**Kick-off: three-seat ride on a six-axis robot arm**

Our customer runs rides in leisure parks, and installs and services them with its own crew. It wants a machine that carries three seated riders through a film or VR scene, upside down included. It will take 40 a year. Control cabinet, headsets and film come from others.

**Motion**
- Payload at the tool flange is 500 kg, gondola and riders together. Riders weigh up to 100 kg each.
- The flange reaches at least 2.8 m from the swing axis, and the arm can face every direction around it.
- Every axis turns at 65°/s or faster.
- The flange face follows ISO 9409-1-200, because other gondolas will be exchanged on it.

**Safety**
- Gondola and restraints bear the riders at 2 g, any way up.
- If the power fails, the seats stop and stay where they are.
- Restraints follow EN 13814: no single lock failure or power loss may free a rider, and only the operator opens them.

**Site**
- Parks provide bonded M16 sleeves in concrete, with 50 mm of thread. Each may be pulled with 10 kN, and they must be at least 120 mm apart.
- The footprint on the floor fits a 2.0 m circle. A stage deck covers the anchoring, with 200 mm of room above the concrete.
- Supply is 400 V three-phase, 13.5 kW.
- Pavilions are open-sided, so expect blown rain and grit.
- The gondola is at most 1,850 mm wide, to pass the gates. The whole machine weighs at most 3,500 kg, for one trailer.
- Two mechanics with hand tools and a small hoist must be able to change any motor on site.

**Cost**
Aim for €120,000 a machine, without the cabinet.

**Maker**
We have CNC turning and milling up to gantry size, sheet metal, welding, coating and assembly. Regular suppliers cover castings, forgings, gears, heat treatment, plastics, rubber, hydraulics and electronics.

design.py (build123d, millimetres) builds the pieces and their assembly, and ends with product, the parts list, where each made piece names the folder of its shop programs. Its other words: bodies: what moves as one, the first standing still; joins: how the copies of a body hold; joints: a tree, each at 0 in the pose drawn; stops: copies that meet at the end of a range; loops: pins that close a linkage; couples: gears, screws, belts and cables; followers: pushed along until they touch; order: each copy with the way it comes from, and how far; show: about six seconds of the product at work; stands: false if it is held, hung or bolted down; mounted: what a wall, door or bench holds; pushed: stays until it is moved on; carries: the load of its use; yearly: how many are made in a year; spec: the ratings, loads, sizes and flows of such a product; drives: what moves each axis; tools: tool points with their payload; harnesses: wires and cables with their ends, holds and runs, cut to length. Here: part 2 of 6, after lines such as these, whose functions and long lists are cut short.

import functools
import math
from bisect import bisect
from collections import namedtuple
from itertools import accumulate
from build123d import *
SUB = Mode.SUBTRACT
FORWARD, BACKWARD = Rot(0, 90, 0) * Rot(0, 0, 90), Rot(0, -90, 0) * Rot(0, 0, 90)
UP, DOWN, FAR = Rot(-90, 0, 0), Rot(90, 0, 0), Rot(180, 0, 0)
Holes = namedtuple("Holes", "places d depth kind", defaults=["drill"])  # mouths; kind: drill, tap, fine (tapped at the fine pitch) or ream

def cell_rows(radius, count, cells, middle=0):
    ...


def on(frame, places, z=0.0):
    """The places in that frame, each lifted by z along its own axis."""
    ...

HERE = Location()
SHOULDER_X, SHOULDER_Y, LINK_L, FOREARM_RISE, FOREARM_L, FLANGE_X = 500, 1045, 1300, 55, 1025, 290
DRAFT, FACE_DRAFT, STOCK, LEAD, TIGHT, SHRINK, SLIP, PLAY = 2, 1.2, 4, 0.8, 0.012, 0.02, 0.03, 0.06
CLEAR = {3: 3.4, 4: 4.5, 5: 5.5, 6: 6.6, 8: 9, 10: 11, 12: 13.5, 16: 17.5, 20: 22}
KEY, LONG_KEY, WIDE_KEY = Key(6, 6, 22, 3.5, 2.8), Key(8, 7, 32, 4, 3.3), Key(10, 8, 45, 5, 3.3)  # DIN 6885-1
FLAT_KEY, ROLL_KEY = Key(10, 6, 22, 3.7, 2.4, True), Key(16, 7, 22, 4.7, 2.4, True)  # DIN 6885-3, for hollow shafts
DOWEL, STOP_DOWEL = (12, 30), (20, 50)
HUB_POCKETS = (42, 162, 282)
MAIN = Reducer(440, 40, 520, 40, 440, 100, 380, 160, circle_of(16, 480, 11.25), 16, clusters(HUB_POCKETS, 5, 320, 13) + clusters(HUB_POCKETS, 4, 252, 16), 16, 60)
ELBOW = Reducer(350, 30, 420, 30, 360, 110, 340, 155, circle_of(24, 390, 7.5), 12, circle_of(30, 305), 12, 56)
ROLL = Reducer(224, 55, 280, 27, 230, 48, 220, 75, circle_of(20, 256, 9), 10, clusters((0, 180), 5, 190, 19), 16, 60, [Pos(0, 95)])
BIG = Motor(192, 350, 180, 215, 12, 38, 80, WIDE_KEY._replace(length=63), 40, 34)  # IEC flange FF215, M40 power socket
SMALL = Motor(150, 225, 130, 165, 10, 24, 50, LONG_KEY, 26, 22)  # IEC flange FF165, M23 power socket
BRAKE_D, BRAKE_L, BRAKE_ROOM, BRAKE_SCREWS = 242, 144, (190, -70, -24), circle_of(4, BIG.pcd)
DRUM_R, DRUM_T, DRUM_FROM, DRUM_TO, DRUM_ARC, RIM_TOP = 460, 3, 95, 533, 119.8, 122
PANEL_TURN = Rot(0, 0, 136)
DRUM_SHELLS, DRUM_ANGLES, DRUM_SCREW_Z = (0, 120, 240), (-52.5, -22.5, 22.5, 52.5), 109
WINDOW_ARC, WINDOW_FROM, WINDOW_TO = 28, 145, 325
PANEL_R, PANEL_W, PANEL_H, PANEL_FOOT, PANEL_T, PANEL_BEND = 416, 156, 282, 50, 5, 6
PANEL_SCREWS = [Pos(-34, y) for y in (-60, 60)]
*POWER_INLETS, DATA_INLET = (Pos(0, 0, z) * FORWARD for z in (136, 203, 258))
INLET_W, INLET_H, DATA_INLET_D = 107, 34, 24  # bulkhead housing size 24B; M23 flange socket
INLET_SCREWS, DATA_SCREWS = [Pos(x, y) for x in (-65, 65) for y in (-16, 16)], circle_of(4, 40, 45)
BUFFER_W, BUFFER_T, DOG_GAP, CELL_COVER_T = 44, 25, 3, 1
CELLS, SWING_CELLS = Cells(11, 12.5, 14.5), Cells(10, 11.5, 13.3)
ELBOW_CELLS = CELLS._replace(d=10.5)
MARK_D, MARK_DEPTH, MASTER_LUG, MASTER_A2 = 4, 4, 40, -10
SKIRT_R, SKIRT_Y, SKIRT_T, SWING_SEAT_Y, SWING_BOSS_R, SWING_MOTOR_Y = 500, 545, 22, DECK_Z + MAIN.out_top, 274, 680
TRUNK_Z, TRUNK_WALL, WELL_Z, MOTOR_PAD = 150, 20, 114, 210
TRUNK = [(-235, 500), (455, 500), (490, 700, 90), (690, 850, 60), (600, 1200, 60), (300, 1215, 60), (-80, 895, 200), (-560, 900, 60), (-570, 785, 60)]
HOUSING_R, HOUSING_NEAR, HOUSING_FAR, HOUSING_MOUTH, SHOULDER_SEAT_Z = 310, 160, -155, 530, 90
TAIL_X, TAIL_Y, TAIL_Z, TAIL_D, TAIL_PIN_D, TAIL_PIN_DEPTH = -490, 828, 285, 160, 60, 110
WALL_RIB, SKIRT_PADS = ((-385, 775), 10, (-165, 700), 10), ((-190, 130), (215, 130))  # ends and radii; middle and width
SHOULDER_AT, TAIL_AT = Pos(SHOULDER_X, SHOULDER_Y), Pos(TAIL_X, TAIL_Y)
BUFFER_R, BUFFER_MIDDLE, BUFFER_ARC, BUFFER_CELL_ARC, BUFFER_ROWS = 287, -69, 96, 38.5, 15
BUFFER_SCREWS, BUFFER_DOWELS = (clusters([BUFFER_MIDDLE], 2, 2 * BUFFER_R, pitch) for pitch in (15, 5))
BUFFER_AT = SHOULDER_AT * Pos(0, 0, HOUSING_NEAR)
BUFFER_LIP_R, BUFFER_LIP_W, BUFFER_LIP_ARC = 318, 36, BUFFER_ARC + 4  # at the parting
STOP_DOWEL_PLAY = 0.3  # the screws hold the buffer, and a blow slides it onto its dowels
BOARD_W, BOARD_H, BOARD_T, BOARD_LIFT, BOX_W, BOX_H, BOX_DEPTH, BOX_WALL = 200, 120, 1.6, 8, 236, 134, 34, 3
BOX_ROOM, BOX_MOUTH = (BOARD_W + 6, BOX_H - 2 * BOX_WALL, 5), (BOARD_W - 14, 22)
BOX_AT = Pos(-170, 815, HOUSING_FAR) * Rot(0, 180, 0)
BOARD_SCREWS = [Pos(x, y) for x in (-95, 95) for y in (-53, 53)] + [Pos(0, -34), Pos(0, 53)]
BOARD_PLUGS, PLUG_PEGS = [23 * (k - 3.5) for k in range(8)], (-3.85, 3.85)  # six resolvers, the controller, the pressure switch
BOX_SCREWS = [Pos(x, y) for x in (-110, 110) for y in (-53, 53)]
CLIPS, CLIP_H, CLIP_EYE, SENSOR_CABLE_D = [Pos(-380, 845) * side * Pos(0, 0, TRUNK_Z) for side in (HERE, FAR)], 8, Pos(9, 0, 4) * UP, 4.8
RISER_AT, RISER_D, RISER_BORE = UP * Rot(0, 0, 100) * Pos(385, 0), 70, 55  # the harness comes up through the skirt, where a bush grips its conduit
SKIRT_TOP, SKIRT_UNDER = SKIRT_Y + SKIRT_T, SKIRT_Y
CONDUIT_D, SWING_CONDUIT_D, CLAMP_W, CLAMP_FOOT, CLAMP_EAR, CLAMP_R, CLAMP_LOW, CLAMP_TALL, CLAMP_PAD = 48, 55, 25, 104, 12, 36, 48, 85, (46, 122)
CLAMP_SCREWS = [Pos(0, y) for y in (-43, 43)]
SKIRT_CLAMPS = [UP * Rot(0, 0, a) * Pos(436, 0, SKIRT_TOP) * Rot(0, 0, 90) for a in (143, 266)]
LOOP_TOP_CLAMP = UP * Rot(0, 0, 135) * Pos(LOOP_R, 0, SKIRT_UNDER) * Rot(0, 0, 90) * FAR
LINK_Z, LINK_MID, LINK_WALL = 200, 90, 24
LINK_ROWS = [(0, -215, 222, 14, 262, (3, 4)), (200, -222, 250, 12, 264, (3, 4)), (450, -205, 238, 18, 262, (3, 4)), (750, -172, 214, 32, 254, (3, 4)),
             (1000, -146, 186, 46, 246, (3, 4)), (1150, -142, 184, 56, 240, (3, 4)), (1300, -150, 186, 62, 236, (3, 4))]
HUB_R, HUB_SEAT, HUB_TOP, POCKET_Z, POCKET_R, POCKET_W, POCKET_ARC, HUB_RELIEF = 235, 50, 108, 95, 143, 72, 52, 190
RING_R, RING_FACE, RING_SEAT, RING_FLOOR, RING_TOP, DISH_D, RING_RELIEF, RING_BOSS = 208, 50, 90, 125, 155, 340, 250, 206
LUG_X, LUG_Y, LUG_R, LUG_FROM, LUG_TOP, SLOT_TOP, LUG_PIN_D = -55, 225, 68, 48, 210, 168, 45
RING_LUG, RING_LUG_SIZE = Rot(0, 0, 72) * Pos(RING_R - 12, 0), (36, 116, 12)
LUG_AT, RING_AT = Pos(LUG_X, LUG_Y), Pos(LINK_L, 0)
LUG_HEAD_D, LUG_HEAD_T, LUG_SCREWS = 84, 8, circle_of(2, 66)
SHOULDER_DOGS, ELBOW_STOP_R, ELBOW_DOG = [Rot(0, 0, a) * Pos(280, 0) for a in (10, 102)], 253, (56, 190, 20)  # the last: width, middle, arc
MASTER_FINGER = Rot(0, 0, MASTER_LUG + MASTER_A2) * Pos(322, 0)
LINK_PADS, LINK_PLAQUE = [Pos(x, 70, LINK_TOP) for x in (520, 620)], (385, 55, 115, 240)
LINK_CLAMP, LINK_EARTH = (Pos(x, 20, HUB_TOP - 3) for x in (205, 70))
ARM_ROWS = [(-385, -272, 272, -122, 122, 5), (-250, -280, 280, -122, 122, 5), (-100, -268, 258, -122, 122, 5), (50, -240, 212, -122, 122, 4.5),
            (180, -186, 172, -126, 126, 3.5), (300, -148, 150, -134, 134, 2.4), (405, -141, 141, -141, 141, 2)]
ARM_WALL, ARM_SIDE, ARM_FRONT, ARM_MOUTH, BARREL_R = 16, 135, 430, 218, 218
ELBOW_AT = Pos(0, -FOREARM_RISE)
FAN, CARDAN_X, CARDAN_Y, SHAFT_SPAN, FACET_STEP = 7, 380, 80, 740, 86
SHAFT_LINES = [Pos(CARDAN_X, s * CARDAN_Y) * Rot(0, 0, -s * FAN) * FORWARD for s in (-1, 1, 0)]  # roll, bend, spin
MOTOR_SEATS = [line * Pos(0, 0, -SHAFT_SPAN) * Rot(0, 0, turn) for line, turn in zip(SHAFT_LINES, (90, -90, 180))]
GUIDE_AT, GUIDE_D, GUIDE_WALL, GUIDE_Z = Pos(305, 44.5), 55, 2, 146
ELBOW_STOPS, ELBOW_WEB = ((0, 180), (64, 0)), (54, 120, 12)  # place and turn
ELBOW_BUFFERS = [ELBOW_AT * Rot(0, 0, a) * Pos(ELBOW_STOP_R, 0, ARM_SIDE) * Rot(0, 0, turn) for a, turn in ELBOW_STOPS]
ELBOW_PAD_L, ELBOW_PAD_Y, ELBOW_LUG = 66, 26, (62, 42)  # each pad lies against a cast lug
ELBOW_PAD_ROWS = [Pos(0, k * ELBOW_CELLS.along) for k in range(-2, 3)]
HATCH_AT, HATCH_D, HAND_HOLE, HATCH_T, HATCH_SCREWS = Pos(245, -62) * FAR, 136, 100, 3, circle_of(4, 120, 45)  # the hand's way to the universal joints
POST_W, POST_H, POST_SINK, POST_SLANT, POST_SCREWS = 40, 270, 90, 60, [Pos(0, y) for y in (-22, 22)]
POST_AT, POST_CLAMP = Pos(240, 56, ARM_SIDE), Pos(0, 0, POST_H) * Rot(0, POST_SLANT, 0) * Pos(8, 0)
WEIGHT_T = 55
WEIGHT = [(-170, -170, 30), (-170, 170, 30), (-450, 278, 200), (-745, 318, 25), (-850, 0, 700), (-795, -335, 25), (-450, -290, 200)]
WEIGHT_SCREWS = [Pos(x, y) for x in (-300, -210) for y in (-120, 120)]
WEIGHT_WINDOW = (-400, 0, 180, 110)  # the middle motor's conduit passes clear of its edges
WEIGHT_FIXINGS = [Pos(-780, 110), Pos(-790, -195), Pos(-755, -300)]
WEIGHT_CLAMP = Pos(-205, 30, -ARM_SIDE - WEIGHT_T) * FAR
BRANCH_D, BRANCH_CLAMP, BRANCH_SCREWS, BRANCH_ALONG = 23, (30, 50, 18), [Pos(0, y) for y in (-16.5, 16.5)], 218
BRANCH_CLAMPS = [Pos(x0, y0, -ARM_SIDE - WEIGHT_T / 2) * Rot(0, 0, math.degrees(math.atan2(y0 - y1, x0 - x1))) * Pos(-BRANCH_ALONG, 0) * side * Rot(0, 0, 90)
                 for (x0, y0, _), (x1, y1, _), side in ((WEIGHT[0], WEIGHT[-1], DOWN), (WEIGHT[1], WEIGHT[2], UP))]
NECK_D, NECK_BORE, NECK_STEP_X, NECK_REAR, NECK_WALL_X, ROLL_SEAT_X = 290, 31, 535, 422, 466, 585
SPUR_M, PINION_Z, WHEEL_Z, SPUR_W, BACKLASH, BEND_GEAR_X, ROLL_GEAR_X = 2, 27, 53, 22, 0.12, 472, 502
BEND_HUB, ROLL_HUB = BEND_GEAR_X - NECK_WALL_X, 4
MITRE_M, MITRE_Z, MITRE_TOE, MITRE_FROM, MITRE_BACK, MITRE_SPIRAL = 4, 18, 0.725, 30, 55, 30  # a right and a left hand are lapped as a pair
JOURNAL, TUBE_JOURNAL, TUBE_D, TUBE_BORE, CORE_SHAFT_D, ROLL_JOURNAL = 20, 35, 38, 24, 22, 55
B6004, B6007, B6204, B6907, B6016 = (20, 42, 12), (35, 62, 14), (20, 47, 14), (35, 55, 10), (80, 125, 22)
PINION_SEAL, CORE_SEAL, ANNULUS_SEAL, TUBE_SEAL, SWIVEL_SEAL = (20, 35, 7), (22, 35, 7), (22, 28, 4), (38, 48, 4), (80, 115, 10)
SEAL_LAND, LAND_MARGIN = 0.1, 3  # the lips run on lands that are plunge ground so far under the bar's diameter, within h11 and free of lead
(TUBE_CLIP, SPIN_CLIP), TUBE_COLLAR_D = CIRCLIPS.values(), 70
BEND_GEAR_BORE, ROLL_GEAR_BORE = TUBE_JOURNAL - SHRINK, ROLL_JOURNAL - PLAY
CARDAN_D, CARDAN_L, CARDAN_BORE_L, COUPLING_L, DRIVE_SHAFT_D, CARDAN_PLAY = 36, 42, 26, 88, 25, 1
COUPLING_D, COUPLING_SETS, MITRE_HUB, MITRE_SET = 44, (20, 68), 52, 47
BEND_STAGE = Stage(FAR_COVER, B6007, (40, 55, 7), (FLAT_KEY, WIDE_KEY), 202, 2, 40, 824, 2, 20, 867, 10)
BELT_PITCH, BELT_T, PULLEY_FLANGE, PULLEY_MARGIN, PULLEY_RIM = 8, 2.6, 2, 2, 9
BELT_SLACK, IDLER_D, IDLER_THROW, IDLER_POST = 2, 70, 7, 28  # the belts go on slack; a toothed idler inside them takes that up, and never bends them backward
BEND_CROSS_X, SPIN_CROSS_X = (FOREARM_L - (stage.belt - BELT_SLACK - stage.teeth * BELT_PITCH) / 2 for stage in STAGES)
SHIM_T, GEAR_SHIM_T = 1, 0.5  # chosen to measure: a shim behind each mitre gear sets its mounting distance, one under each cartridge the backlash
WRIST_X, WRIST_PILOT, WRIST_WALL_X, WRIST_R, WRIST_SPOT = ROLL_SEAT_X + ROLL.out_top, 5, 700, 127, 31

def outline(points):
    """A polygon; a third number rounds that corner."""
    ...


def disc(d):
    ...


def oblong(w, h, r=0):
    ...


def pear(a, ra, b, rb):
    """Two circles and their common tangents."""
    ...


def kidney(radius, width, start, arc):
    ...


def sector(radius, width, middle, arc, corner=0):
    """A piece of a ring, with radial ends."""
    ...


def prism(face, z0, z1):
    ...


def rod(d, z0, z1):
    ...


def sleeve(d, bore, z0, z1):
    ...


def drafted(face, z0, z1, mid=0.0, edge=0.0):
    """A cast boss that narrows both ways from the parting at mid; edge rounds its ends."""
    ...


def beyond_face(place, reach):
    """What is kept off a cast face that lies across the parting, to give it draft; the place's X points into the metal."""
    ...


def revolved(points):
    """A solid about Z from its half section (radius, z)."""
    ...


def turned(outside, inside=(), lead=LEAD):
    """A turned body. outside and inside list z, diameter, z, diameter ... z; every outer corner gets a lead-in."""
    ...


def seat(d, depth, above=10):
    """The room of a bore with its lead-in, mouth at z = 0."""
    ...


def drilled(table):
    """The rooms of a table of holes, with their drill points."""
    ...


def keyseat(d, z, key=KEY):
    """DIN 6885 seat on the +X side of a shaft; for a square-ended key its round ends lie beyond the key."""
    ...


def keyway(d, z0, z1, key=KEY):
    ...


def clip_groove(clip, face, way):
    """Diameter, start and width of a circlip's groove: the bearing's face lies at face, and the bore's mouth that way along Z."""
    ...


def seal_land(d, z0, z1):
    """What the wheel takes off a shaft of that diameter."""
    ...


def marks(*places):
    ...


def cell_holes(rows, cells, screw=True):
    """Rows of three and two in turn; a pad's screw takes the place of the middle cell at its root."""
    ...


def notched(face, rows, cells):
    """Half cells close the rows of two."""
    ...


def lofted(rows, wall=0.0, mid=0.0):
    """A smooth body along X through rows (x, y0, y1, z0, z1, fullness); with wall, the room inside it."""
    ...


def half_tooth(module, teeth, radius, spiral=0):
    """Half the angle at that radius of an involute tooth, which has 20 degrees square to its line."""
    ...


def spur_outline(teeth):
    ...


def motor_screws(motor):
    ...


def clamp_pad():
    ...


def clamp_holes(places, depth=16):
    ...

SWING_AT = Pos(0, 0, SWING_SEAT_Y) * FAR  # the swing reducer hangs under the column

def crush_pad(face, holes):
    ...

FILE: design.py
DRUM_MARK_Z = DRUM_TO - 8


def make_drum_shell(window=False):
    wall = lambda z0, z1, more: Plane.XZ * outline([(DRUM_R - more, z0), (DRUM_R + DRUM_T + more, z0), (DRUM_R + DRUM_T + more, z1), (DRUM_R - more, z1)])
    with BuildPart() as part:
        revolve(Rot(0, 0, -DRUM_ARC / 2) * wall(DRUM_FROM, DRUM_TO, 0), Axis.Z, DRUM_ARC)
        if window:
            revolve(Rot(0, 0, -WINDOW_ARC / 2) * wall(WINDOW_FROM, WINDOW_TO, 1), Axis.Z, WINDOW_ARC, mode=SUB)
            add(Pos(DRUM_R, 0, DRUM_MARK_Z) * FORWARD * rod(MARK_D, -5, 5), mode=SUB)
        add([Rot(0, 0, a) * Pos(DRUM_R, 0, DRUM_SCREW_Z) * FORWARD * rod(7, -5, 5) for a in DRUM_ANGLES], mode=SUB)
    return part.part


def make_rear_drum_shell():
    return make_drum_shell(window=True)


def make_connector_panel():
    with BuildPart() as part:
        extrude(Plane.XZ * outline([(-PANEL_FOOT, 0), (0, 0, PANEL_BEND + PANEL_T), (0, PANEL_H), (-PANEL_T, PANEL_H), (-PANEL_T, PANEL_T, PANEL_BEND), (-PANEL_FOOT, PANEL_T)]), PANEL_W / 2, both=True)
        add([at * rod(CLEAR[8], -1, PANEL_T + 1) for at in PANEL_SCREWS], mode=SUB)
        add([*(at * prism(oblong(INLET_W + 1, INLET_H + 1, 2), -PANEL_T - 1, 1) for at in POWER_INLETS), DATA_INLET * rod(DATA_INLET_D + 0.5, -PANEL_T - 1, 1)], mode=SUB)
        add(drilled(PANEL_HOLES), mode=SUB)
    return part.part


PANEL_HOLES = [Holes([at for inlet in POWER_INLETS for at in on(inlet, INLET_SCREWS)] + on(DATA_INLET, DATA_SCREWS), 4, PANEL_T + 2, "tap")]

# ---------------------------------------------------------------- column

SHOULDER_SEAT = SHOULDER_AT * Pos(0, 0, SHOULDER_SEAT_Z)
SWING_MOTOR = UP * Pos(0, 0, SWING_MOTOR_Y) * FAR * Rot(0, 0, 90)
SHOULDER_MOTOR = SHOULDER_AT * Pos(0, 0, HOUSING_FAR) * Rot(0, 0, 90)
COLUMN_SIDE_FIXINGS, COLUMN_SKIRT_FIXINGS = [Pos(-350, 790), Pos(100, 880), Pos(340, 720)], [Rot(0, 0, a) * Pos(470, 0) for a in (35, 70, 125, 215, 325)]
COLUMN_FIXINGS = [Holes([at * side * Pos(0, 0, TRUNK_Z) for at in COLUMN_SIDE_FIXINGS for side in (HERE, FAR)], 12, TRUNK_WALL + 4, "tap"),
                  Holes(on(UP, COLUMN_SKIRT_FIXINGS, SKIRT_TOP + 3), 12, SKIRT_T + 10, "tap")]  # for lifting gear and fixtures
COLUMN_PLUG = SHOULDER_AT * Pos(0, 136, HOUSING_FAR) * FAR
COLUMN_HOLES = [Holes(on(UP * SWING_AT, MAIN.case_holes) + on(SHOULDER_SEAT, MAIN.case_holes), 16, 28, "tap"),
                Holes(on(SWING_MOTOR * FAR, motor_screws(BIG)) + on(SHOULDER_MOTOR * FAR, BRAKE_SCREWS), 12, 19, "tap"),
                Holes(on(BUFFER_AT, BUFFER_SCREWS), 16, 28, "tap"), Holes(on(BUFFER_AT, BUFFER_DOWELS), STOP_DOWEL[0], STOP_DOWEL[1] - BUFFER_T + 1, "ream"),
                clamp_holes([*SKIRT_CLAMPS, LOOP_TOP_CLAMP]),
                marks(UP * PANEL_TURN * Pos(SKIRT_R, 0, SKIRT_Y + 9) * FORWARD, SHOULDER_AT * Rot(0, 0, MASTER_LUG) * Pos(HOUSING_R + 20.5, 0, 138) * FORWARD),
                Holes(on(BOX_AT, BOARD_SCREWS), 3, 9, "tap"), Holes(on(BOX_AT, BOX_SCREWS) + CLIPS, 5, 13, "tap"), Holes([COLUMN_PLUG], 16, 36, "fine")]


def dome():
    """The bell over the swing reducer, with the skirt round it."""
    return UP * revolved([(0, SWING_SEAT_Y - 12), (SWING_BOSS_R, SWING_SEAT_Y - 12), (SWING_BOSS_R + 2, SKIRT_Y - 14, 10), (SKIRT_R, SKIRT_Y, 5), (SKIRT_R, SKIRT_TOP, 9),
                          (280, SKIRT_TOP + 12, 30), (225, 648, 90), (138, SWING_MOTOR_Y + STOCK), (0, SWING_MOTOR_Y + STOCK)])


@functools.cache
def column_body():
    with BuildPart() as part:
        add(drafted(outline(TRUNK), -TRUNK_Z, TRUNK_Z, edge=22))
        add(Pos(20, 480) * drafted(kidney(268, 30, 24, 132), 0, 185, edge=5))  # arch over the bell
        add(Pos(60, 690) * drafted(disc(64), 0, 196, edge=8))  # boss on the bell
        for a, b in (((-500, 752), (-300, 575)), ((470, 705), (240, 570))):  # ribs under tail and shoulder
            add(drafted(pear(a, 17, b, 17), -190, 190, edge=6))
        add(drafted(pear(*WALL_RIB), 120, TRUNK_Z + 12, 120, edge=5))
        split(bisect_by=Plane((0, SKIRT_Y + 10, 0), z_dir=(0, 1, 0)))
        add(dome())
        add([Pos(x, SKIRT_TOP - 18) * drafted(oblong(width + 30, 80), 0, SKIRT_R) & UP * rod(2 * SKIRT_R - 30, SKIRT_Y + 10, 700) for x, width in SKIRT_PADS])
        spine = [(SKIRT_R - 12, SKIRT_Y - 7), (SWING_BOSS_R - 40, SKIRT_Y - 26), (SWING_BOSS_R - 40, SKIRT_TOP + 24), (SKIRT_R - 12, SKIRT_TOP + 7)]
        add([drafted(outline([(s * x, y) for x, y in spine]), -125, 125) for s in (-1, 1)])  # the skirt is thicker along the parting
        add(beyond_face(Pos(0, SWING_SEAT_Y - 2 * STOCK) * Rot(0, 0, 90), 300), mode=SUB)
        add(SHOULDER_AT * revolved([(0, HOUSING_FAR - STOCK), (150, HOUSING_FAR - STOCK), (158, -146), (HOUSING_R, -138, 45), (HOUSING_R + 5, 0), (HOUSING_R - 1, HOUSING_NEAR + STOCK, 8), (0, HOUSING_NEAR + STOCK)]))
        add(SHOULDER_AT * Rot(0, 0, MASTER_LUG) * Pos(HOUSING_R, 0) * drafted(oblong(50, 44, 10), -20, 150, edge=3))  # mastering lug
        add(SHOULDER_AT * drafted(sector(BUFFER_LIP_R, BUFFER_LIP_W, BUFFER_MIDDLE, BUFFER_LIP_ARC, 12), -20, HOUSING_NEAR + BUFFER_T, edge=3))
        add(TAIL_AT * drafted(disc(TAIL_D), -TRUNK_Z - STOCK, TAIL_Z + STOCK))
        add(Pos(BOX_AT.position.X, BOX_AT.position.Y) * drafted(oblong(BOX_W + 16, BOX_H + 14, 14), HOUSING_FAR - STOCK, 0))
    return part.solid()


def column_prints():
    """What the cores leave open: shoulder bores, motor well, and the bell's mouth."""
    mouth, spigot, pilot = HOUSING_MOUTH / 2 - STOCK, MAIN.spigot_d / 2 - STOCK, BIG.pilot / 2 - STOCK
    return [SHOULDER_AT * revolved([(0, -230), (pilot - 4, -230), (pilot, -120), (spigot, -100), (spigot, SHOULDER_SEAT_Z + STOCK), (mouth, SHOULDER_SEAT_Z + STOCK), (mouth - 5, 230), (0, 230)]),
            Pos(-40, 1000) * drafted(oblong(330, 320, 20), -WELL_Z, WELL_Z),
            UP * revolved([(0, 400), (spigot, 415), (spigot, 592, 40), (130, 650), (pilot, 650), (pilot, 700), (0, 700)])]


def tail_core():
    """The hollow of the tail's boss: wide between the walls, and narrow where the pin's seat is bored."""
    floor = TAIL_Z - TAIL_PIN_DEPTH
    return TAIL_AT * revolved([(0, -210), (46, -210), (52, 0), (44, floor - 70), (TAIL_PIN_D / 2 - STOCK, floor - 20), (TAIL_PIN_D / 2 - 2 * STOCK, 340), (0, 340)])


@functools.cache
def column_core():
    with BuildPart() as part:
        add(prism(Face(outline(TRUNK).wire().offset_2d(-TRUNK_WALL - 3)), TRUNK_WALL - TRUNK_Z, TRUNK_Z - TRUNK_WALL))
        fillet(part.edges().filter_by(Plane.XY), 10)
        split(bisect_by=Plane((0, SKIRT_TOP + 18, 0), z_dir=(0, 1, 0)))
        add([dome(), TAIL_AT * rod(TAIL_D - 8, -TRUNK_Z, TRUNK_Z)], mode=SUB)
        add(SHOULDER_AT * rod(2 * HOUSING_R - 16, 48, 200), mode=SUB)
        add(SHOULDER_AT * revolved([(0, -124), (HOUSING_R - 19, -118, 30), (HOUSING_R - 19, 50, 15), (0, 50)]))
        add(column_prints())
    return part.solid()


def make_column():
    with BuildPart() as part:
        add(column_body())
        add([column_core(), tail_core()], mode=SUB)
        # swing reducer and motor
        add(UP * SWING_AT * rod(MAIN.flange_d + 8, 0, 30), mode=SUB)
        add(UP * SWING_AT * seat(MAIN.spigot_d, MAIN.spigot_l + 4), mode=SUB)
        add(SWING_MOTOR * prism(oblong(MOTOR_PAD, MOTOR_PAD, 31.5), -20, 0), mode=SUB)
        add(SWING_MOTOR * FAR * seat(BIG.pilot, 34), mode=SUB)
        # shoulder reducer and motor
        add(SHOULDER_AT * rod(2 * HOUSING_R, HOUSING_NEAR, 200), mode=SUB)
        add(SHOULDER_AT * Pos(0, 0, HOUSING_NEAR) * seat(HOUSING_MOUTH, HOUSING_NEAR - SHOULDER_SEAT_Z), mode=SUB)
        add(SHOULDER_SEAT * seat(MAIN.spigot_d, MAIN.spigot_l + 4), mode=SUB)
        add([SHOULDER_MOTOR * rod(330, -20, 0), BOX_AT * prism(oblong(BOX_W + 20, BOX_H + 20), 0, 10)], mode=SUB)
        add(SHOULDER_MOTOR * FAR * seat(BIG.pilot, 36), mode=SUB)
        # tail pin, clamps and cable way
        add(TAIL_AT * rod(TAIL_D, TAIL_Z, TAIL_Z + 10), mode=SUB)
        add(TAIL_AT * Pos(0, 0, TAIL_Z) * seat(TAIL_PIN_D, TAIL_PIN_DEPTH), mode=SUB)
        add([at * clamp_pad() for at in (*SKIRT_CLAMPS, LOOP_TOP_CLAMP)], mode=SUB)
        add(RISER_AT * rod(RISER_D + 24, SKIRT_TOP, SKIRT_TOP + 30), mode=SUB)
        add(RISER_AT * Pos(0, 0, SKIRT_TOP) * seat(RISER_D, 34), mode=SUB)
        add(drilled(COLUMN_FIXINGS + COLUMN_HOLES), mode=SUB)
    return part.part


BUFFER_ENDS = [cell_rows(BUFFER_R, BUFFER_ROWS, CELLS, BUFFER_MIDDLE + s * (BUFFER_ARC - BUFFER_CELL_ARC) / 2) for s in (-1, 1)]
BUFFER_HOLES = [Holes(on(HERE, BUFFER_SCREWS, BUFFER_T), CLEAR[16], BUFFER_T + 1), Holes(on(HERE, BUFFER_DOWELS, BUFFER_T), STOP_DOWEL[0] + STOP_DOWEL_PLAY, BUFFER_T + 1),
                *(holes for rows in BUFFER_ENDS for holes in cell_holes(rows, CELLS, screw=False))]


def buffer_outline():
    rear, front = BUFFER_ENDS
    return notched(notched(sector(BUFFER_R, BUFFER_W, BUFFER_MIDDLE, BUFFER_ARC, 2), rear, CELLS), front, CELLS)


def make_shoulder_buffer():
    return crush_pad(buffer_outline(), BUFFER_HOLES)


def cell_cover(face, screws, head):
    """Keeps rain and grit out of a stop's cells."""
    with BuildPart() as part:
        extrude(face, CELL_COVER_T, (0, 0, 1))
        with Locations(*screws):
            Hole(head / 2)
    return part.part


def make_buffer_cover():
    return cell_cover(sector(BUFFER_R, BUFFER_W, BUFFER_MIDDLE, BUFFER_ARC - 0.4, 2), BUFFER_SCREWS, 26)


def make_stop_pad_cover():
    return cell_cover(oblong(BUFFER_W, ELBOW_PAD_L - 2, 2), ELBOW_PAD_ROWS[:1], 11)


def resolver_nets(axis):
    return ["EXC_P", "EXC_N", f"SIN{axis}_P", f"SIN{axis}_N", f"COS{axis}_P", f"COS{axis}_N", f"HEAT{axis}", "GND", "SCREEN"]


def make_resolver_board():
    with BuildPart() as part:
        extrude(oblong(BOARD_W, BOARD_H), BOARD_T)
        with Locations(*BOARD_SCREWS):
            Hole(1.6)
        pegs = [x + shift for x in BOARD_PLUGS[:-1] for shift in PLUG_PEGS] + BOARD_PLUGS[-1:]
        with Locations(*((x, 4.7 - BOARD_H / 2) for x in pegs)):  # pegs of the Micro-Fit sockets
            Hole(1.5)
    return part.part


def make_board_cover():
    with BuildPart() as part:
        extrude(oblong(BOX_W, BOX_H, 8), BOX_DEPTH)
        chamfer(part.edges().group_by(Axis.Z)[-1], 2)
        extrude(oblong(*BOX_ROOM), BOX_DEPTH - BOX_WALL, mode=SUB)
        add(Pos(0, -BOX_H / 2) * prism(oblong(BOX_MOUTH[0], 12), 0, BOX_MOUTH[1]), mode=SUB)  # the plugs' mouth, facing down
        with Locations(*BOX_SCREWS):
            Hole(CLEAR[5] / 2)
    return part.part


def saddle_outline(height, d=CONDUIT_D):
    with BuildSketch() as sketch:
        Rectangle(CLAMP_FOOT, height, align=(Align.CENTER, Align.MIN))
        with Locations((0, height)):
            Circle(d / 2, mode=SUB)
    return sketch.face()


def cap_outline(d=CONDUIT_D):
    with BuildSketch() as sketch:
        Circle(CLAMP_R)
        Rectangle(CLAMP_FOOT, 2 * CLAMP_EAR)
        Circle(d / 2, mode=SUB)
        split(bisect_by=Plane.XZ, keep=Keep.BOTTOM)
    return sketch.face()


def clamp_bolt_holes(height):
    return [Holes(on(HERE, CLAMP_SCREWS, height), CLEAR[8], height + 1)]


def clamp_half(face, height):
    with BuildPart() as part:
        extrude(Plane.YZ * face, CLAMP_W / 2, both=True)
        add(drilled(clamp_bolt_holes(height)), mode=SUB)
    return part.part


def make_clamp_saddle():
    return clamp_half(saddle_outline(CLAMP_LOW), CLAMP_LOW)


def make_tall_clamp_saddle():
    return clamp_half(saddle_outline(CLAMP_TALL), CLAMP_TALL)


def make_clamp_cap():
    return clamp_half(cap_outline(), CLAMP_EAR)


def make_swing_clamp_saddle():
    return clamp_half(saddle_outline(CLAMP_TALL, SWING_CONDUIT_D), CLAMP_TALL)


def make_swing_clamp_cap():
    return clamp_half(cap_outline(SWING_CONDUIT_D), CLAMP_EAR)


def make_branch_clamp_half():
    width, length, height = BRANCH_CLAMP
    with BuildPart() as part:
        extrude(oblong(width, length, 6), height)
        add([FORWARD * rod(BRANCH_D, -width, width), *(at * rod(CLEAR[6], 0, height) for at in BRANCH_SCREWS)], mode=SUB)
    return part.part


POST_HOLES = [Holes(on(HERE, POST_SCREWS, POST_H - POST_SINK), CLEAR[12], POST_H - POST_SINK + 1), clamp_holes([POST_CLAMP])]


def make_clamp_post():
    with BuildPart() as part:
        extrude(oblong(POST_W, CLAMP_FOOT), POST_H + POST_W)
        split(bisect_by=Plane(POST_CLAMP), keep=Keep.BOTTOM)
        add([at * rod(20, POST_H - POST_SINK, POST_H + POST_W) for at in POST_SCREWS], mode=SUB)
        add(drilled(POST_HOLES), mode=SUB)
    return part.part


def make_riser_bush():
    with BuildPart() as part:
        add(turned((-SKIRT_T, RISER_D + 0.1, 0, RISER_D + 16, 8), (-SKIRT_T, RISER_BORE, 8)))
    return part.part


# ---------------------------------------------------------------- link arm

LINK_FIXINGS = [Holes([Pos(0, 0, HUB_TOP), RING_AT * Pos(0, 0, RING_FLOOR + STOCK)], 16, 60, "fine")]  # closed by the oil plugs
LUG_BORE = Holes([LUG_AT * Pos(0, 0, LUG_TOP)], LUG_PIN_D, LUG_TOP - 67, "ream")
LINK_HOLES = [Holes(on(HERE, MAIN.out_holes, POCKET_Z), CLEAR[16], POCKET_Z - HUB_SEAT + 1), Holes(on(RING_AT, ELBOW.out_holes, RING_FLOOR), CLEAR[12], RING_FLOOR - RING_SEAT + 1),
              Holes(on(LUG_AT, LUG_SCREWS, LUG_TOP), 6, 15, "tap"), Holes([LINK_EARTH], 8, 16, "tap"), clamp_holes([LINK_CLAMP]),
              Holes([at * Pos(0, y) for at in LINK_PADS for y in (-25, 25)], 8, 12, "tap"),
              marks(MASTER_FINGER * Pos(9.5, 0, HOUSING_NEAR + 12 - LINK_Z) * FORWARD,
                    RING_AT * Rot(0, 0, ELBOW_DOG[1]) * Pos(ELBOW_STOP_R + 23, 0, ARM_SIDE + 12 - LINK_Z) * FORWARD)]


def hub_pocket(angle, less=0):
    return kidney(POCKET_R, POCKET_W - 2 * less, angle - POCKET_ARC / 2, POCKET_ARC)


def link_pad(more):
    """A pad for a dress pack."""
    return pear((0, -25), 22 + more, (0, 25), 22 + more)


def link_hubs():
    hub, ring = MAIN.out_d / 2 - STOCK, ELBOW.out_d / 2 - STOCK
    return [revolved([(0, HUB_SEAT + 10), (HUB_RELIEF / 2 - 5, HUB_SEAT + 10), (HUB_RELIEF / 2, HUB_SEAT - STOCK), (hub - 2, HUB_SEAT - STOCK), (hub, -STOCK),
                      (HUB_R - 3, -STOCK), (HUB_R, LINK_MID), (HUB_R - 1, HUB_TOP, 8), (0, HUB_TOP)]),
            RING_AT * revolved([(0, RING_SEAT + 6), (RING_RELIEF / 2 - 5, RING_SEAT + 6), (RING_RELIEF / 2, RING_SEAT - STOCK), (ring - 2, RING_SEAT - STOCK), (ring, RING_FACE - STOCK),
                                (RING_R - 2, RING_FACE - STOCK), (RING_R, LINK_MID), (RING_R - 3, RING_TOP, 16), (0, RING_TOP)])]


def horn(top):
    """The lug for the counterbalance."""
    return drafted(pear((LUG_X, LUG_Y), LUG_R + 3, (230, 165), 72), LUG_FROM - STOCK, top, LINK_MID, edge=6)


@functools.cache
def link_body():
    with BuildPart() as part:
        add(lofted(LINK_ROWS, mid=LINK_MID))
        for scoop in ([(-20, 100), (70, 125, 150), (300, 300), (-20, 300)], [(970, 300), (1170, 158, 200), (1320, 135), (1320, 300)]):
            extrude(Plane.XZ * outline(scoop), 400, both=True, mode=SUB)
        add(horn(LUG_TOP + STOCK))
        x, y, *plaque = LINK_PLAQUE
        add(lofted(LINK_ROWS, -4, LINK_MID) & Pos(x, y) * drafted(oblong(*plaque, 8), 200, 280, 200))
        add([at * drafted(oblong(50, 82, 12), HOUSING_NEAR + DOG_GAP - LINK_Z, LINK_MID, LINK_MID) for at in SHOULDER_DOGS])  # stop dogs and mastering finger
        width, middle, arc = ELBOW_DOG
        dog = outline([(r := ELBOW_STOP_R + s * width / 2, t * r * math.tan(math.radians(arc / 2)), 10) for s, t in ((-1, -1), (1, -1), (1, 1), (-1, 1))])
        add(RING_AT * Rot(0, 0, middle) * drafted(dog, ARM_SIDE + DOG_GAP - LINK_Z, LINK_MID, LINK_MID))
        add(MASTER_FINGER * drafted(oblong(27, 34, 8), HOUSING_NEAR + DOG_GAP - LINK_Z, LINK_MID, LINK_MID))
        add([rod(2 * HUB_R - 40, -10, 80), RING_AT * rod(2 * RING_R - 30, 0, 110)], mode=SUB)
        add(link_hubs())
        add(RING_AT * RING_LUG * drafted(oblong(*RING_LUG_SIZE), RING_FACE + 10, RING_TOP - 18, LINK_MID, edge=5))
        add(drafted(kidney(POCKET_R + 8, POCKET_W + 62, HUB_POCKETS[2] - 25, 62), LINK_MID, 142, LINK_MID, edge=8))  # raised rim of the front pocket
        add([drafted(hub_pocket(a, STOCK), POCKET_Z + STOCK, 190, 190) for a in HUB_POCKETS[1:]], mode=SUB)
        add([at * drafted(link_pad(2), -64, STOCK, -64) for at in LINK_PADS])
    return part.solid()


def link_prints():
    """The mouths of the hollow at shoulder and elbow, and the block that leaves the lug's fork open."""
    return [drafted(outline([(-15, -60, 20), (175, -75, 60), (275, -55, 60), (262, 185, 60), (35, 180, 40), (-15, 130, 20)]), HUB_TOP, 320, HUB_TOP),
            drafted(pear((LINK_L, 0), DISH_D / 2 + 6, (1115, 15), 95), RING_FLOOR + STOCK, 320, RING_FLOOR + STOCK),
            drafted(outline([(-190, 135, 15), (48, 135, 15), (48, 370, 15), (-190, 370, 15)]), LINK_MID - 25, SLOT_TOP, LINK_MID)]


@functools.cache
def link_cores():
    lower, upper, fork = link_prints()
    with BuildPart() as hollow:
        add(lofted(LINK_ROWS, LINK_WALL, LINK_MID))
        extrude(Plane.XZ * outline([(138, 0), (1130, 0), (1130, 300), (340, 300), (138, 147)]), 300, both=True, mode=Mode.INTERSECT)
        add(prism(pear((40, 205), 44, (200, 173), 44), 72, LUG_TOP - LINK_WALL))  # inside the horn
        add([rod(2 * HUB_R - 24, -10, HUB_TOP), RING_AT * rod(2 * RING_R + 10, 0, RING_FLOOR + STOCK)], mode=SUB)
        add([lower, upper])
    with BuildPart() as slot:
        add(fork)
        add([link_hubs()[0], horn(LUG_TOP + STOCK).split(Plane.XY.offset(HUB_TOP), Keep.BOTTOM)], mode=SUB)
    return [hollow.solid(), slot.solid()]


def make_link_arm():
    with BuildPart() as part:
        add(link_body())
        for core in link_cores():
            add(core, mode=SUB)
        # seats of the two reducers
        add([rod(2 * HUB_R + 10, -10, 0), RING_AT * rod(2 * RING_R + 4, RING_FACE - 20, RING_FACE)], mode=SUB)
        add([FAR * seat(MAIN.out_d, HUB_SEAT), RING_AT * Pos(0, 0, RING_FACE) * FAR * seat(ELBOW.out_d, RING_SEAT - RING_FACE)], mode=SUB)
        # faces under the screw heads
        add([prism(hub_pocket(a), POCKET_Z, 280) for a in HUB_POCKETS], mode=SUB)
        add([RING_AT * sleeve(DISH_D, RING_BOSS, RING_FLOOR, 280), LUG_AT * rod(LUG_HEAD_D + 6, LUG_TOP, 230), LINK_EARTH * rod(44, 0, 5)], mode=SUB)
        add(RING_AT * sleeve(RING_RELIEF, RING_BOSS, RING_FLOOR - 6, 140), mode=SUB)
        add(LINK_CLAMP * clamp_pad(), mode=SUB)
        add([at * prism(link_pad(6), 0, 10) for at in LINK_PADS], mode=SUB)
        add(drilled([LUG_BORE] + LINK_FIXINGS + LINK_HOLES), mode=SUB)
    return part.part


# ---------------------------------------------------------------- arm housing

ELBOW_SEAT = ELBOW_AT * Pos(0, 0, ARM_SIDE)
ELBOW_MOTOR = ELBOW_AT * Pos(0, 0, -ARM_SIDE) * Rot(0, 0, -90)
ROLL_SEAT = Pos(ROLL_SEAT_X, 0) * FORWARD
FAR_FACE, FAR_FACE_SIZE = FAR * Pos(-110, 0, ARM_SIDE), (520, 420)
FACETS = [(-30, 230), (30, 230), (0, 2 * FACET_STEP + 4)]  # shift and width of the motors' faces
ARM_PLUG = Pos(-238, 195, ARM_SIDE)
ARM_HOLES = [Holes(on(ELBOW_SEAT, ELBOW.case_holes), 12, 24, "tap"), Holes(on(ELBOW_MOTOR * FAR, motor_screws(BIG)), 12, 24, "tap"),
             Holes([at for motor in MOTOR_SEATS for at in on(motor * FAR, motor_screws(SMALL))], 10, 19, "tap"),
             Holes(on(ROLL_SEAT, ROLL.case_holes, ARM_FRONT - ROLL_SEAT_X), 10, 22, "tap"), Holes(on(FAR, WEIGHT_SCREWS, ARM_SIDE), 16, 30, "tap"),
             Holes([at * Pos(0, ELBOW_PAD_Y) * ELBOW_PAD_ROWS[0] for at in ELBOW_BUFFERS], 6, 18, "tap"), Holes(on(POST_AT, POST_SCREWS), 12, 23, "tap"), Holes([ARM_PLUG], 16, 45, "fine"),
             Holes(on(HATCH_AT, HATCH_SCREWS, GUIDE_Z), 6, 15, "tap"), marks(ELBOW_AT * Rot(0, 0, ELBOW_DOG[1]) * Pos(ELBOW_STOP_R + 32, 0, ARM_ROWS[1][4]))]
PAD_SEAT, PAD_SEAT_SIZE = Pos(0, ELBOW_PAD_Y + 10), (84, ELBOW_PAD_L + 20, 11)


def rear_wedge(back):
    """What lies ahead of the three motor faces, moved back by so much."""
    x = CARDAN_X - SHAFT_SPAN - back
    return outline([(x - 5, -FACET_STEP), (x + 25, -330), (600, -330), (600, 330), (x + 25, 330), (x - 5, FACET_STEP)])


@functools.cache
def arm_body():
    side = ARM_SIDE + STOCK
    with BuildPart() as part:
        add(lofted(ARM_ROWS))
        add(drafted(rear_wedge(STOCK + 1), -160, 160), mode=Mode.INTERSECT)
        add(FORWARD * revolved([(0, 375), (125, 375), (NECK_D / 2, 398), (NECK_D / 2, ARM_FRONT + 10), (0, ARM_FRONT + 10)]))
        add(beyond_face(Pos(ARM_FRONT + 5.5, 0) * Rot(0, 0, 180), 160), mode=SUB)
        add(ELBOW_AT * drafted(disc(2 * BARREL_R + 6), -40, side))
        add(ELBOW_AT * drafted(disc(275), -side, 0))
        add(Pos(-255, 0) * drafted(oblong(150, 310, 30), -side, 0))
        width, length = ELBOW_LUG
        for at in on(Pos(0, 0, -ARM_SIDE), ELBOW_BUFFERS):
            face = at * Pos(0, ELBOW_PAD_Y - ELBOW_PAD_L / 2)
            add(face * drafted(oblong(width + 14, 2 * length + 14, 10), 0, side))
            add(face * Pos(0, (STOCK - length) / 2) * drafted(oblong(width, length + STOCK, 6), ARM_SIDE, ARM_SIDE + BUFFER_T, ARM_SIDE))
        add([ELBOW_AT * Rot(0, 0, a) * Pos(BARREL_R + 6, 0) * drafted(oblong(*ELBOW_WEB), 0, side) for a, _ in ELBOW_STOPS])
        add(HATCH_AT * drafted(disc(HATCH_D + 12), 0, GUIDE_Z + STOCK))
        add(Pos(0, 0, -ARM_SIDE) * POST_AT * drafted(oblong(*CLAMP_PAD, 10), 0, side))
        add(Pos(0, 0, -ARM_SIDE) * ARM_PLUG * drafted(disc(66), 0, side))
        add(GUIDE_AT * drafted(disc(GUIDE_D + 32), -GUIDE_Z - STOCK, GUIDE_Z + STOCK))
        add([Pos(x, y) * drafted(oblong(80, 70, 12), -75, 75, edge=5) for x, y in ((-165, 260), (150, 175))])  # pads for a further load
    return part.solid()


def arm_prints():
    spigot, pilot = ELBOW.spigot_d / 2 - STOCK, BIG.pilot / 2 - STOCK
    return [ELBOW_AT * revolved([(0, -200), (pilot - 4, -200), (pilot, -90), (spigot, 60), (spigot, 95), (spigot - 4, 200), (0, 200)]),
            FORWARD * revolved([(0, 350), (ARM_MOUTH / 2, 350), (ARM_MOUTH / 2, 500), (0, 508)]),
            HATCH_AT * revolved([(0, 40), (HAND_HOLE / 2 + 3, 40), (HAND_HOLE / 2 - 2, 200), (0, 200)]),
            *(at * revolved([(0, -65), (SMALL.pilot / 2 - STOCK, -60), (SMALL.pilot / 2 - STOCK, 50), (0, 50)]) for at in MOTOR_SEATS)]


@functools.cache
def arm_core():
    with BuildPart() as part:
        add(lofted(ARM_ROWS, ARM_WALL))
        add(prism(rear_wedge(-30), -100, 100), mode=Mode.INTERSECT)
        split(bisect_by=Plane.YZ.offset(385), keep=Keep.BOTTOM)
        add(arm_prints())
    return part.solid()

def make_arm_housing():
    with BuildPart() as part:
        add(arm_body())
        add(arm_core(), mode=SUB)
        # both sides: elbow reducer, motor, pads and the conduit's way
        add(ELBOW_SEAT * rod(2 * BARREL_R + 6, 0, 10), mode=SUB)
        add([ARM_PLUG * rod(84, 0, 10), *(at * PAD_SEAT * prism(oblong(*PAD_SEAT_SIZE), 0, 30) for at in ELBOW_BUFFERS)], mode=SUB)
        add([POST_AT * clamp_pad(), FAR_FACE * prism(oblong(*FAR_FACE_SIZE), 0, 25)], mode=SUB)
        add([ELBOW_SEAT * seat(ELBOW.spigot_d, 40), ELBOW_MOTOR * FAR * seat(BIG.pilot, 40)], mode=SUB)
        for side in (HERE, FAR):
            add(GUIDE_AT * side * rod(GUIDE_D + 32, GUIDE_Z, 160), mode=SUB)
            add(GUIDE_AT * side * Pos(0, 0, GUIDE_Z) * seat(GUIDE_D + 0.2, 60), mode=SUB)
        add(HATCH_AT * rod(HATCH_D + 12, GUIDE_Z, 160), mode=SUB)
        # front and rear
        add(FORWARD * rod(NECK_D + 10, ARM_FRONT, 460), mode=SUB)
        add(Pos(ARM_FRONT, 0) * FORWARD * seat(ROLL.spigot_d, ARM_FRONT - NECK_REAR + 1), mode=SUB)
        for line, (shift, width) in zip(SHAFT_LINES, FACETS):
            add(line * Pos(shift, 0, -SHAFT_SPAN) * prism(oblong(width, 300), -30, 0), mode=SUB)
        add([at * FAR * seat(SMALL.pilot, 36) for at in MOTOR_SEATS], mode=SUB)
        add(drilled(ARM_HOLES), mode=SUB)
    return part.part


STOP_PAD_HOLES = cell_holes(ELBOW_PAD_ROWS, ELBOW_CELLS)


def stop_pad_outline():
    return notched(oblong(BUFFER_W, ELBOW_PAD_L), ELBOW_PAD_ROWS, ELBOW_CELLS)


def make_stop_pad():
    return crush_pad(stop_pad_outline(), STOP_PAD_HOLES)


def make_hatch():
    with BuildPart() as part:
        extrude(disc(HATCH_D), HATCH_T)
        with Locations(*HATCH_SCREWS):
            Hole(CLEAR[6] / 2)
    return part.part


WEIGHT_HOLES = [Holes(on(HERE, WEIGHT_SCREWS, -ARM_SIDE), CLEAR[16], WEIGHT_T + 1), clamp_holes([WEIGHT_CLAMP]), Holes(on(HERE, WEIGHT_FIXINGS, -ARM_SIDE), 10, 20, "tap"),
                Holes([at for clamp in BRANCH_CLAMPS for at in on(clamp, BRANCH_SCREWS)], 6, 14, "tap")]


def weight_outline():
    x, y, w, h = WEIGHT_WINDOW
    return outline(WEIGHT).make_holes([(Pos(x, y) * oblong(w, h, 30)).wire()])


def make_counterweight():
    with BuildPart() as part:
        add(prism(weight_outline(), -ARM_SIDE - WEIGHT_T, -ARM_SIDE))
        add(drilled(WEIGHT_HOLES), mode=SUB)
    return part.part


def make_guide_tube():  # keeps the conduit off the drive shafts
    with BuildPart() as part:
        with BuildSketch():
            Circle(GUIDE_D / 2)
            Circle(GUIDE_D / 2 - GUIDE_WALL, mode=SUB)
        extrude(amount=GUIDE_Z, both=True)
    return part.part


# ---------------------------------------------------------------- wrist drive, all along Z from the arm's origin

PINION_PLACES = [Pos(s * CARDAN_Y, 0) for s in (-1, 1)]
CARDAN_FLOOR_X = CARDAN_X + CARDAN_L - CARDAN_BORE_L
STUB_X, SPIN_BEARING_X, TUBE_BEARING_X = CARDAN_FLOOR_X + 1, NECK_REAR + SPIN_CLIP.sink, WRIST_X - B6907[2]
SPIN_SHOULDER_X, NECK_GROOVE = SPIN_BEARING_X + B6004[2], clip_groove(SPIN_CLIP, SPIN_BEARING_X, -1)
NECK_PLUGS = [Rot(0, 0, a) * Pos(NECK_D / 2, 0, 490) * FORWARD for a in (216, 324)]  # fill and drain
NECK_HOLES = [Holes(on(HERE, ROLL.case_holes, ROLL_SEAT_X), 12, ROLL_SEAT_X - ARM_FRONT + 1), Holes(NECK_PLUGS, 10, 36, "fine"),
              marks(Pos(ROLL.flange_d / 2, 0, ROLL_SEAT_X - 8) * FORWARD)]
PINION_SEAT, PINION_SEAL_X, CORE_SEAL_X = B6204[1] - TIGHT, NECK_REAR + B6204[2] + PINION_SEAL[2] + 1, SPIN_SHOULDER_X + CORE_SEAL[2] + 2


def neck_blank():
    return turned((NECK_REAR, ROLL.spigot_d - PLAY, ARM_FRONT, NECK_D, NECK_STEP_X, ROLL.flange_d, ROLL_SEAT_X),
                  (NECK_REAR, B6004[1] - TIGHT, SPIN_SHOULDER_X, CORE_SEAL[1], CORE_SEAL_X, NECK_BORE, NECK_WALL_X - B6907[2] - 2, 48,
                   NECK_WALL_X - B6907[2], B6907[1] - TIGHT, NECK_WALL_X, ROLL.spigot_d, ROLL_SEAT_X))


def make_neck():
    with BuildPart() as part:
        add(neck_blank())
        for at in PINION_PLACES:
            add([at * rod(PINION_SEAT, NECK_WALL_X - B6204[2], NECK_WALL_X), at * Pos(0, 0, NECK_REAR) * FAR * seat(PINION_SEAT, B6204[2])], mode=SUB)
            add([at * rod(PINION_SEAL[1], NECK_REAR, PINION_SEAL_X), at * rod(NECK_BORE, PINION_SEAL_X, NECK_WALL_X)], mode=SUB)
        d, z, width = NECK_GROOVE
        add([rod(d, z, z + width), *drilled(NECK_HOLES)], mode=SUB)
    return part.part


DRIVE_FROM, DRIVE_TO = SMALL.shaft_l + 2 - SHAFT_SPAN, CARDAN_BORE_L - CARDAN_L - CARDAN_PLAY
DRIVE_KEYS, STUB_KEY = (DRIVE_FROM + 22, DRIVE_TO - 13), STUB_X + 13


def make_drive_shaft():  # it slides on its key in the universal joint, with end play
    with BuildPart() as part:
        add(turned((DRIVE_FROM, SMALL.shaft_d - SLIP, DRIVE_FROM + 44, DRIVE_SHAFT_D, -CARDAN_L - CARDAN_PLAY, JOURNAL - SLIP, DRIVE_TO)))
        add([keyseat(SMALL.shaft_d, DRIVE_KEYS[0], LONG_KEY), keyseat(JOURNAL, DRIVE_KEYS[1])], mode=SUB)
    return part.part


def set_screw_at(d, z):
    """On that diameter, opposite the key."""
    return Pos(-d / 2, 0, z) * BACKWARD


def set_screw_hole(outside, bore, *zs):
    return [Holes([set_screw_at(outside, z) for z in zs], 6, (outside - bore) / 2 + 2, "tap")]


def make_coupling():
    with BuildPart() as part:
        add(turned((0, COUPLING_D, COUPLING_L), (0, SMALL.shaft_d, COUPLING_L)))
        add([keyway(SMALL.shaft_d, 0, COUPLING_L, LONG_KEY), *drilled(set_screw_hole(COUPLING_D, SMALL.shaft_d, *COUPLING_SETS))], mode=SUB)
    return part.part


def pinion_blank(gear_x):
    return turned((STUB_X, JOURNAL + TIGHT, NECK_WALL_X, 26, gear_x, SPUR_M * (PINION_Z + 2), gear_x + SPUR_W))


def toothed(teeth, z0):
    """The tooth gaps of a spur gear."""
    return prism(disc(SPUR_M * (teeth + 4)).make_holes([spur_outline(teeth).wire()]), z0, z0 + SPUR_W)


def make_bend_pinion(gear_x=BEND_GEAR_X):
    with BuildPart() as part:
        add(pinion_blank(gear_x))
        add([toothed(PINION_Z, gear_x), keyseat(JOURNAL, STUB_KEY)], mode=SUB)
    return part.part


def make_roll_pinion():
    return make_bend_pinion(ROLL_GEAR_X)


def wheel_blank(bore, hub):
    return turned((-hub, bore + 10, 0, SPUR_M * (WHEEL_Z + 2), SPUR_W), (-hub, bore, SPUR_W))


def make_bend_gear(bore=BEND_GEAR_BORE, hub=BEND_HUB, key=FLAT_KEY):
    with BuildPart() as part:
        add(wheel_blank(bore, hub))
        add([toothed(WHEEL_Z, 0), keyway(bore, -hub, SPUR_W, key)], mode=SUB)
    return part.part


def make_roll_gear():
    return make_bend_gear(ROLL_GEAR_BORE, ROLL_HUB, ROLL_KEY)


GEAR_SHIMS = {"Gear shim": (JOURNAL + 0.1, 28, GEAR_SHIM_T), "Hollow gear shim": (TUBE_JOURNAL + 0.1, 45, GEAR_SHIM_T)}
MITRE_END = MITRE_BACK - GEAR_SHIM_T
MITRE_KEY = (MITRE_FROM + MITRE_BACK) / 2
TUBE_KEYS, SPIN_KEYS = (BEND_GEAR_X + SPUR_W / 2, BEND_CROSS_X - MITRE_KEY), (STUB_KEY, SPIN_CROSS_X + MITRE_KEY)
TUBE_SEAL_X, ANNULUS_SEAL_X = TUBE_BEARING_X - 1, NECK_WALL_X - B6907[2] + ANNULUS_SEAL[2] + 1
TUBE_LAND, SPIN_LAND = (TUBE_D, TUBE_SEAL_X - TUBE_SEAL[2] - LAND_MARGIN, TUBE_BEARING_X), (CORE_SHAFT_D, SPIN_SHOULDER_X, ANNULUS_SEAL_X + LAND_MARGIN)


def bend_tube_blank():
    start, end = NECK_WALL_X - B6907[2], BEND_CROSS_X - MITRE_FROM
    with BuildPart() as part:
        add(turned((start, TUBE_JOURNAL + TIGHT, BEND_GEAR_X + SPUR_W, TUBE_D, TUBE_BEARING_X, TUBE_JOURNAL + TIGHT, end)))
        add([rod(TUBE_BORE, start, end), Pos(0, 0, start) * FAR * seat(ANNULUS_SEAL[1], ANNULUS_SEAL[2] + 1)], mode=SUB)
    return part.solid()


def make_bend_tube():
    with BuildPart() as part:
        add(bend_tube_blank())
        add([seal_land(*TUBE_LAND), *(keyseat(TUBE_JOURNAL, z, FLAT_KEY) for z in TUBE_KEYS)], mode=SUB)
    return part.part


def make_tube_spacer():
    length = BEND_CROSS_X - MITRE_BACK - WRIST_X
    with BuildPart() as part:
        add(turned((0, 42, length), (0, TUBE_JOURNAL + 0.2, length)))
    return part.part


def spin_shaft_blank():  # its universal joint is pressed on until the shaft meets the floor of its bore
    return turned((CARDAN_FLOOR_X, JOURNAL + TIGHT, SPIN_SHOULDER_X, CORE_SHAFT_D, SPIN_CROSS_X + MITRE_FROM, JOURNAL + TIGHT, SPIN_CROSS_X + MITRE_BACK + B6004[2]))


def make_spin_shaft():
    with BuildPart() as part:
        add(spin_shaft_blank())
        add([seal_land(*SPIN_LAND), *(keyseat(JOURNAL, z) for z in SPIN_KEYS)], mode=SUB)
    return part.part


def mitre_point(height, across=0.0, share=1.0):
    """A point of the tooth gap on +X: height over the pitch cone at the heel, share of the way from apex to heel."""
    r, lean = MITRE_M * MITRE_Z / 2, height * math.sqrt(0.5)
    return Vector(r + lean, across, r - lean) * share


def mitre_flank():
    """(height, half gap) up one flank at the heel: the involute of the back cone."""
    teeth = MITRE_Z * math.sqrt(2)
    pitch_r = MITRE_M * teeth / 2
    gaps = [(r, math.pi / teeth - half_tooth(MITRE_M, teeth, r, MITRE_SPIRAL)) for r in (pitch_r + MITRE_M * (k / 4 - 1.25) for k in range(11))]
    return [(r * math.cos(a) - pitch_r, r * math.sin(a)) for r, a in gaps]


def mitre_blank(bore):
    cone = [mitre_point(MITRE_M, share=MITRE_TOE), mitre_point(MITRE_M), mitre_point(-1.75 * MITRE_M)]
    r, hub, toe, heel = bore / 2, MITRE_HUB / 2, cone[0], cone[-1]
    return revolved([(r, MITRE_FROM + 0.5), (r + 0.5, MITRE_FROM), (toe.X + toe.Z - MITRE_FROM, MITRE_FROM), *((p.X, p.Z) for p in cone), (hub, heel.Z), (hub, MITRE_BACK - 3), (hub - 1, MITRE_BACK - 2),
                     (r + 4, MITRE_BACK - 2), (r + 4, MITRE_END), (r + 0.5, MITRE_END), (r, MITRE_END - 0.5)])


def spiralled(point, hand):
    """A point of a straight tooth, turned to its place on the spiral one."""
    middle = mitre_point(0, share=(1 + MITRE_TOE) / 2).length
    return point.rotate(Axis.Z, hand * math.degrees(math.sqrt(2) * math.tan(math.radians(MITRE_SPIRAL)) * math.log(point.length / middle)))


def make_mitre_gear(journal=JOURNAL, key=KEY, hand=1):
    def gap(share):
        left, right = ([spiralled(mitre_point(h, s * w, share), hand) for h, w in mitre_flank()] for s in (1, -1))
        return Wire([Edge.make_spline(left), Edge.make_line(left[-1], right[-1]), Edge.make_spline(right[::-1]), Edge.make_line(right[0], left[0])])
    toe, heel = MITRE_TOE - 0.03, 1.04
    bore, room = journal - SHRINK, Solid.make_loft([gap(toe + (heel - toe) * k / 4) for k in range(5)])
    with BuildPart() as part:
        add(mitre_blank(bore))
        with PolarLocations(0, MITRE_Z, 180 / MITRE_Z):
            add(room, mode=SUB)
        add([keyway(bore, MITRE_FROM - 1, MITRE_BACK, key), *drilled(set_screw_hole(MITRE_HUB, bore, MITRE_SET))], mode=SUB)
    return part.part


def make_hollow_mitre_gear():
    return make_mitre_gear(TUBE_JOURNAL, FLAT_KEY)


def make_left_mitre_gear():
    return make_mitre_gear(hand=-1)


def make_left_hollow_mitre_gear():
    return make_mitre_gear(TUBE_JOURNAL, FLAT_KEY, -1)


def pulley_d(stage):
    """Over the teeth of an HTD 8M pulley."""
    return round(stage.teeth * BELT_PITCH / math.pi - 1.37, 1)


def pulley_levels(stage):
    """Where the first pulley's teeth begin and end, and where the last pulley ends."""
    length = stage.hub + PULLEY_FLANGE + stage.width + PULLEY_MARGIN
    return stage.top + stage.hub + PULLEY_FLANGE, stage.top + length, stage.top + stage.belts * length


def cross_keys(stage):
    return list(zip((MITRE_KEY, pulley_levels(stage)[2] - stage.keys[1].length / 2 - 3), stage.keys))


def cross_x(stage):
    return BEND_CROSS_X if stage is BEND_STAGE else SPIN_CROSS_X


def idler(stage):
    """Where the idler has taken up the slack."""
    before, after = stage.idler_x - cross_x(stage), FOREARM_L - stage.idler_x
    return Pos(stage.idler_x, round((pulley_d(stage) - IDLER_D) / 2 + math.sqrt(2 * BELT_SLACK * before * after / (before + after)), 1))


def tensioner(stage):
    """The place of the eccentric's screw, with half its travel left each way."""
    return idler(stage) * Pos(-IDLER_THROW, 0)
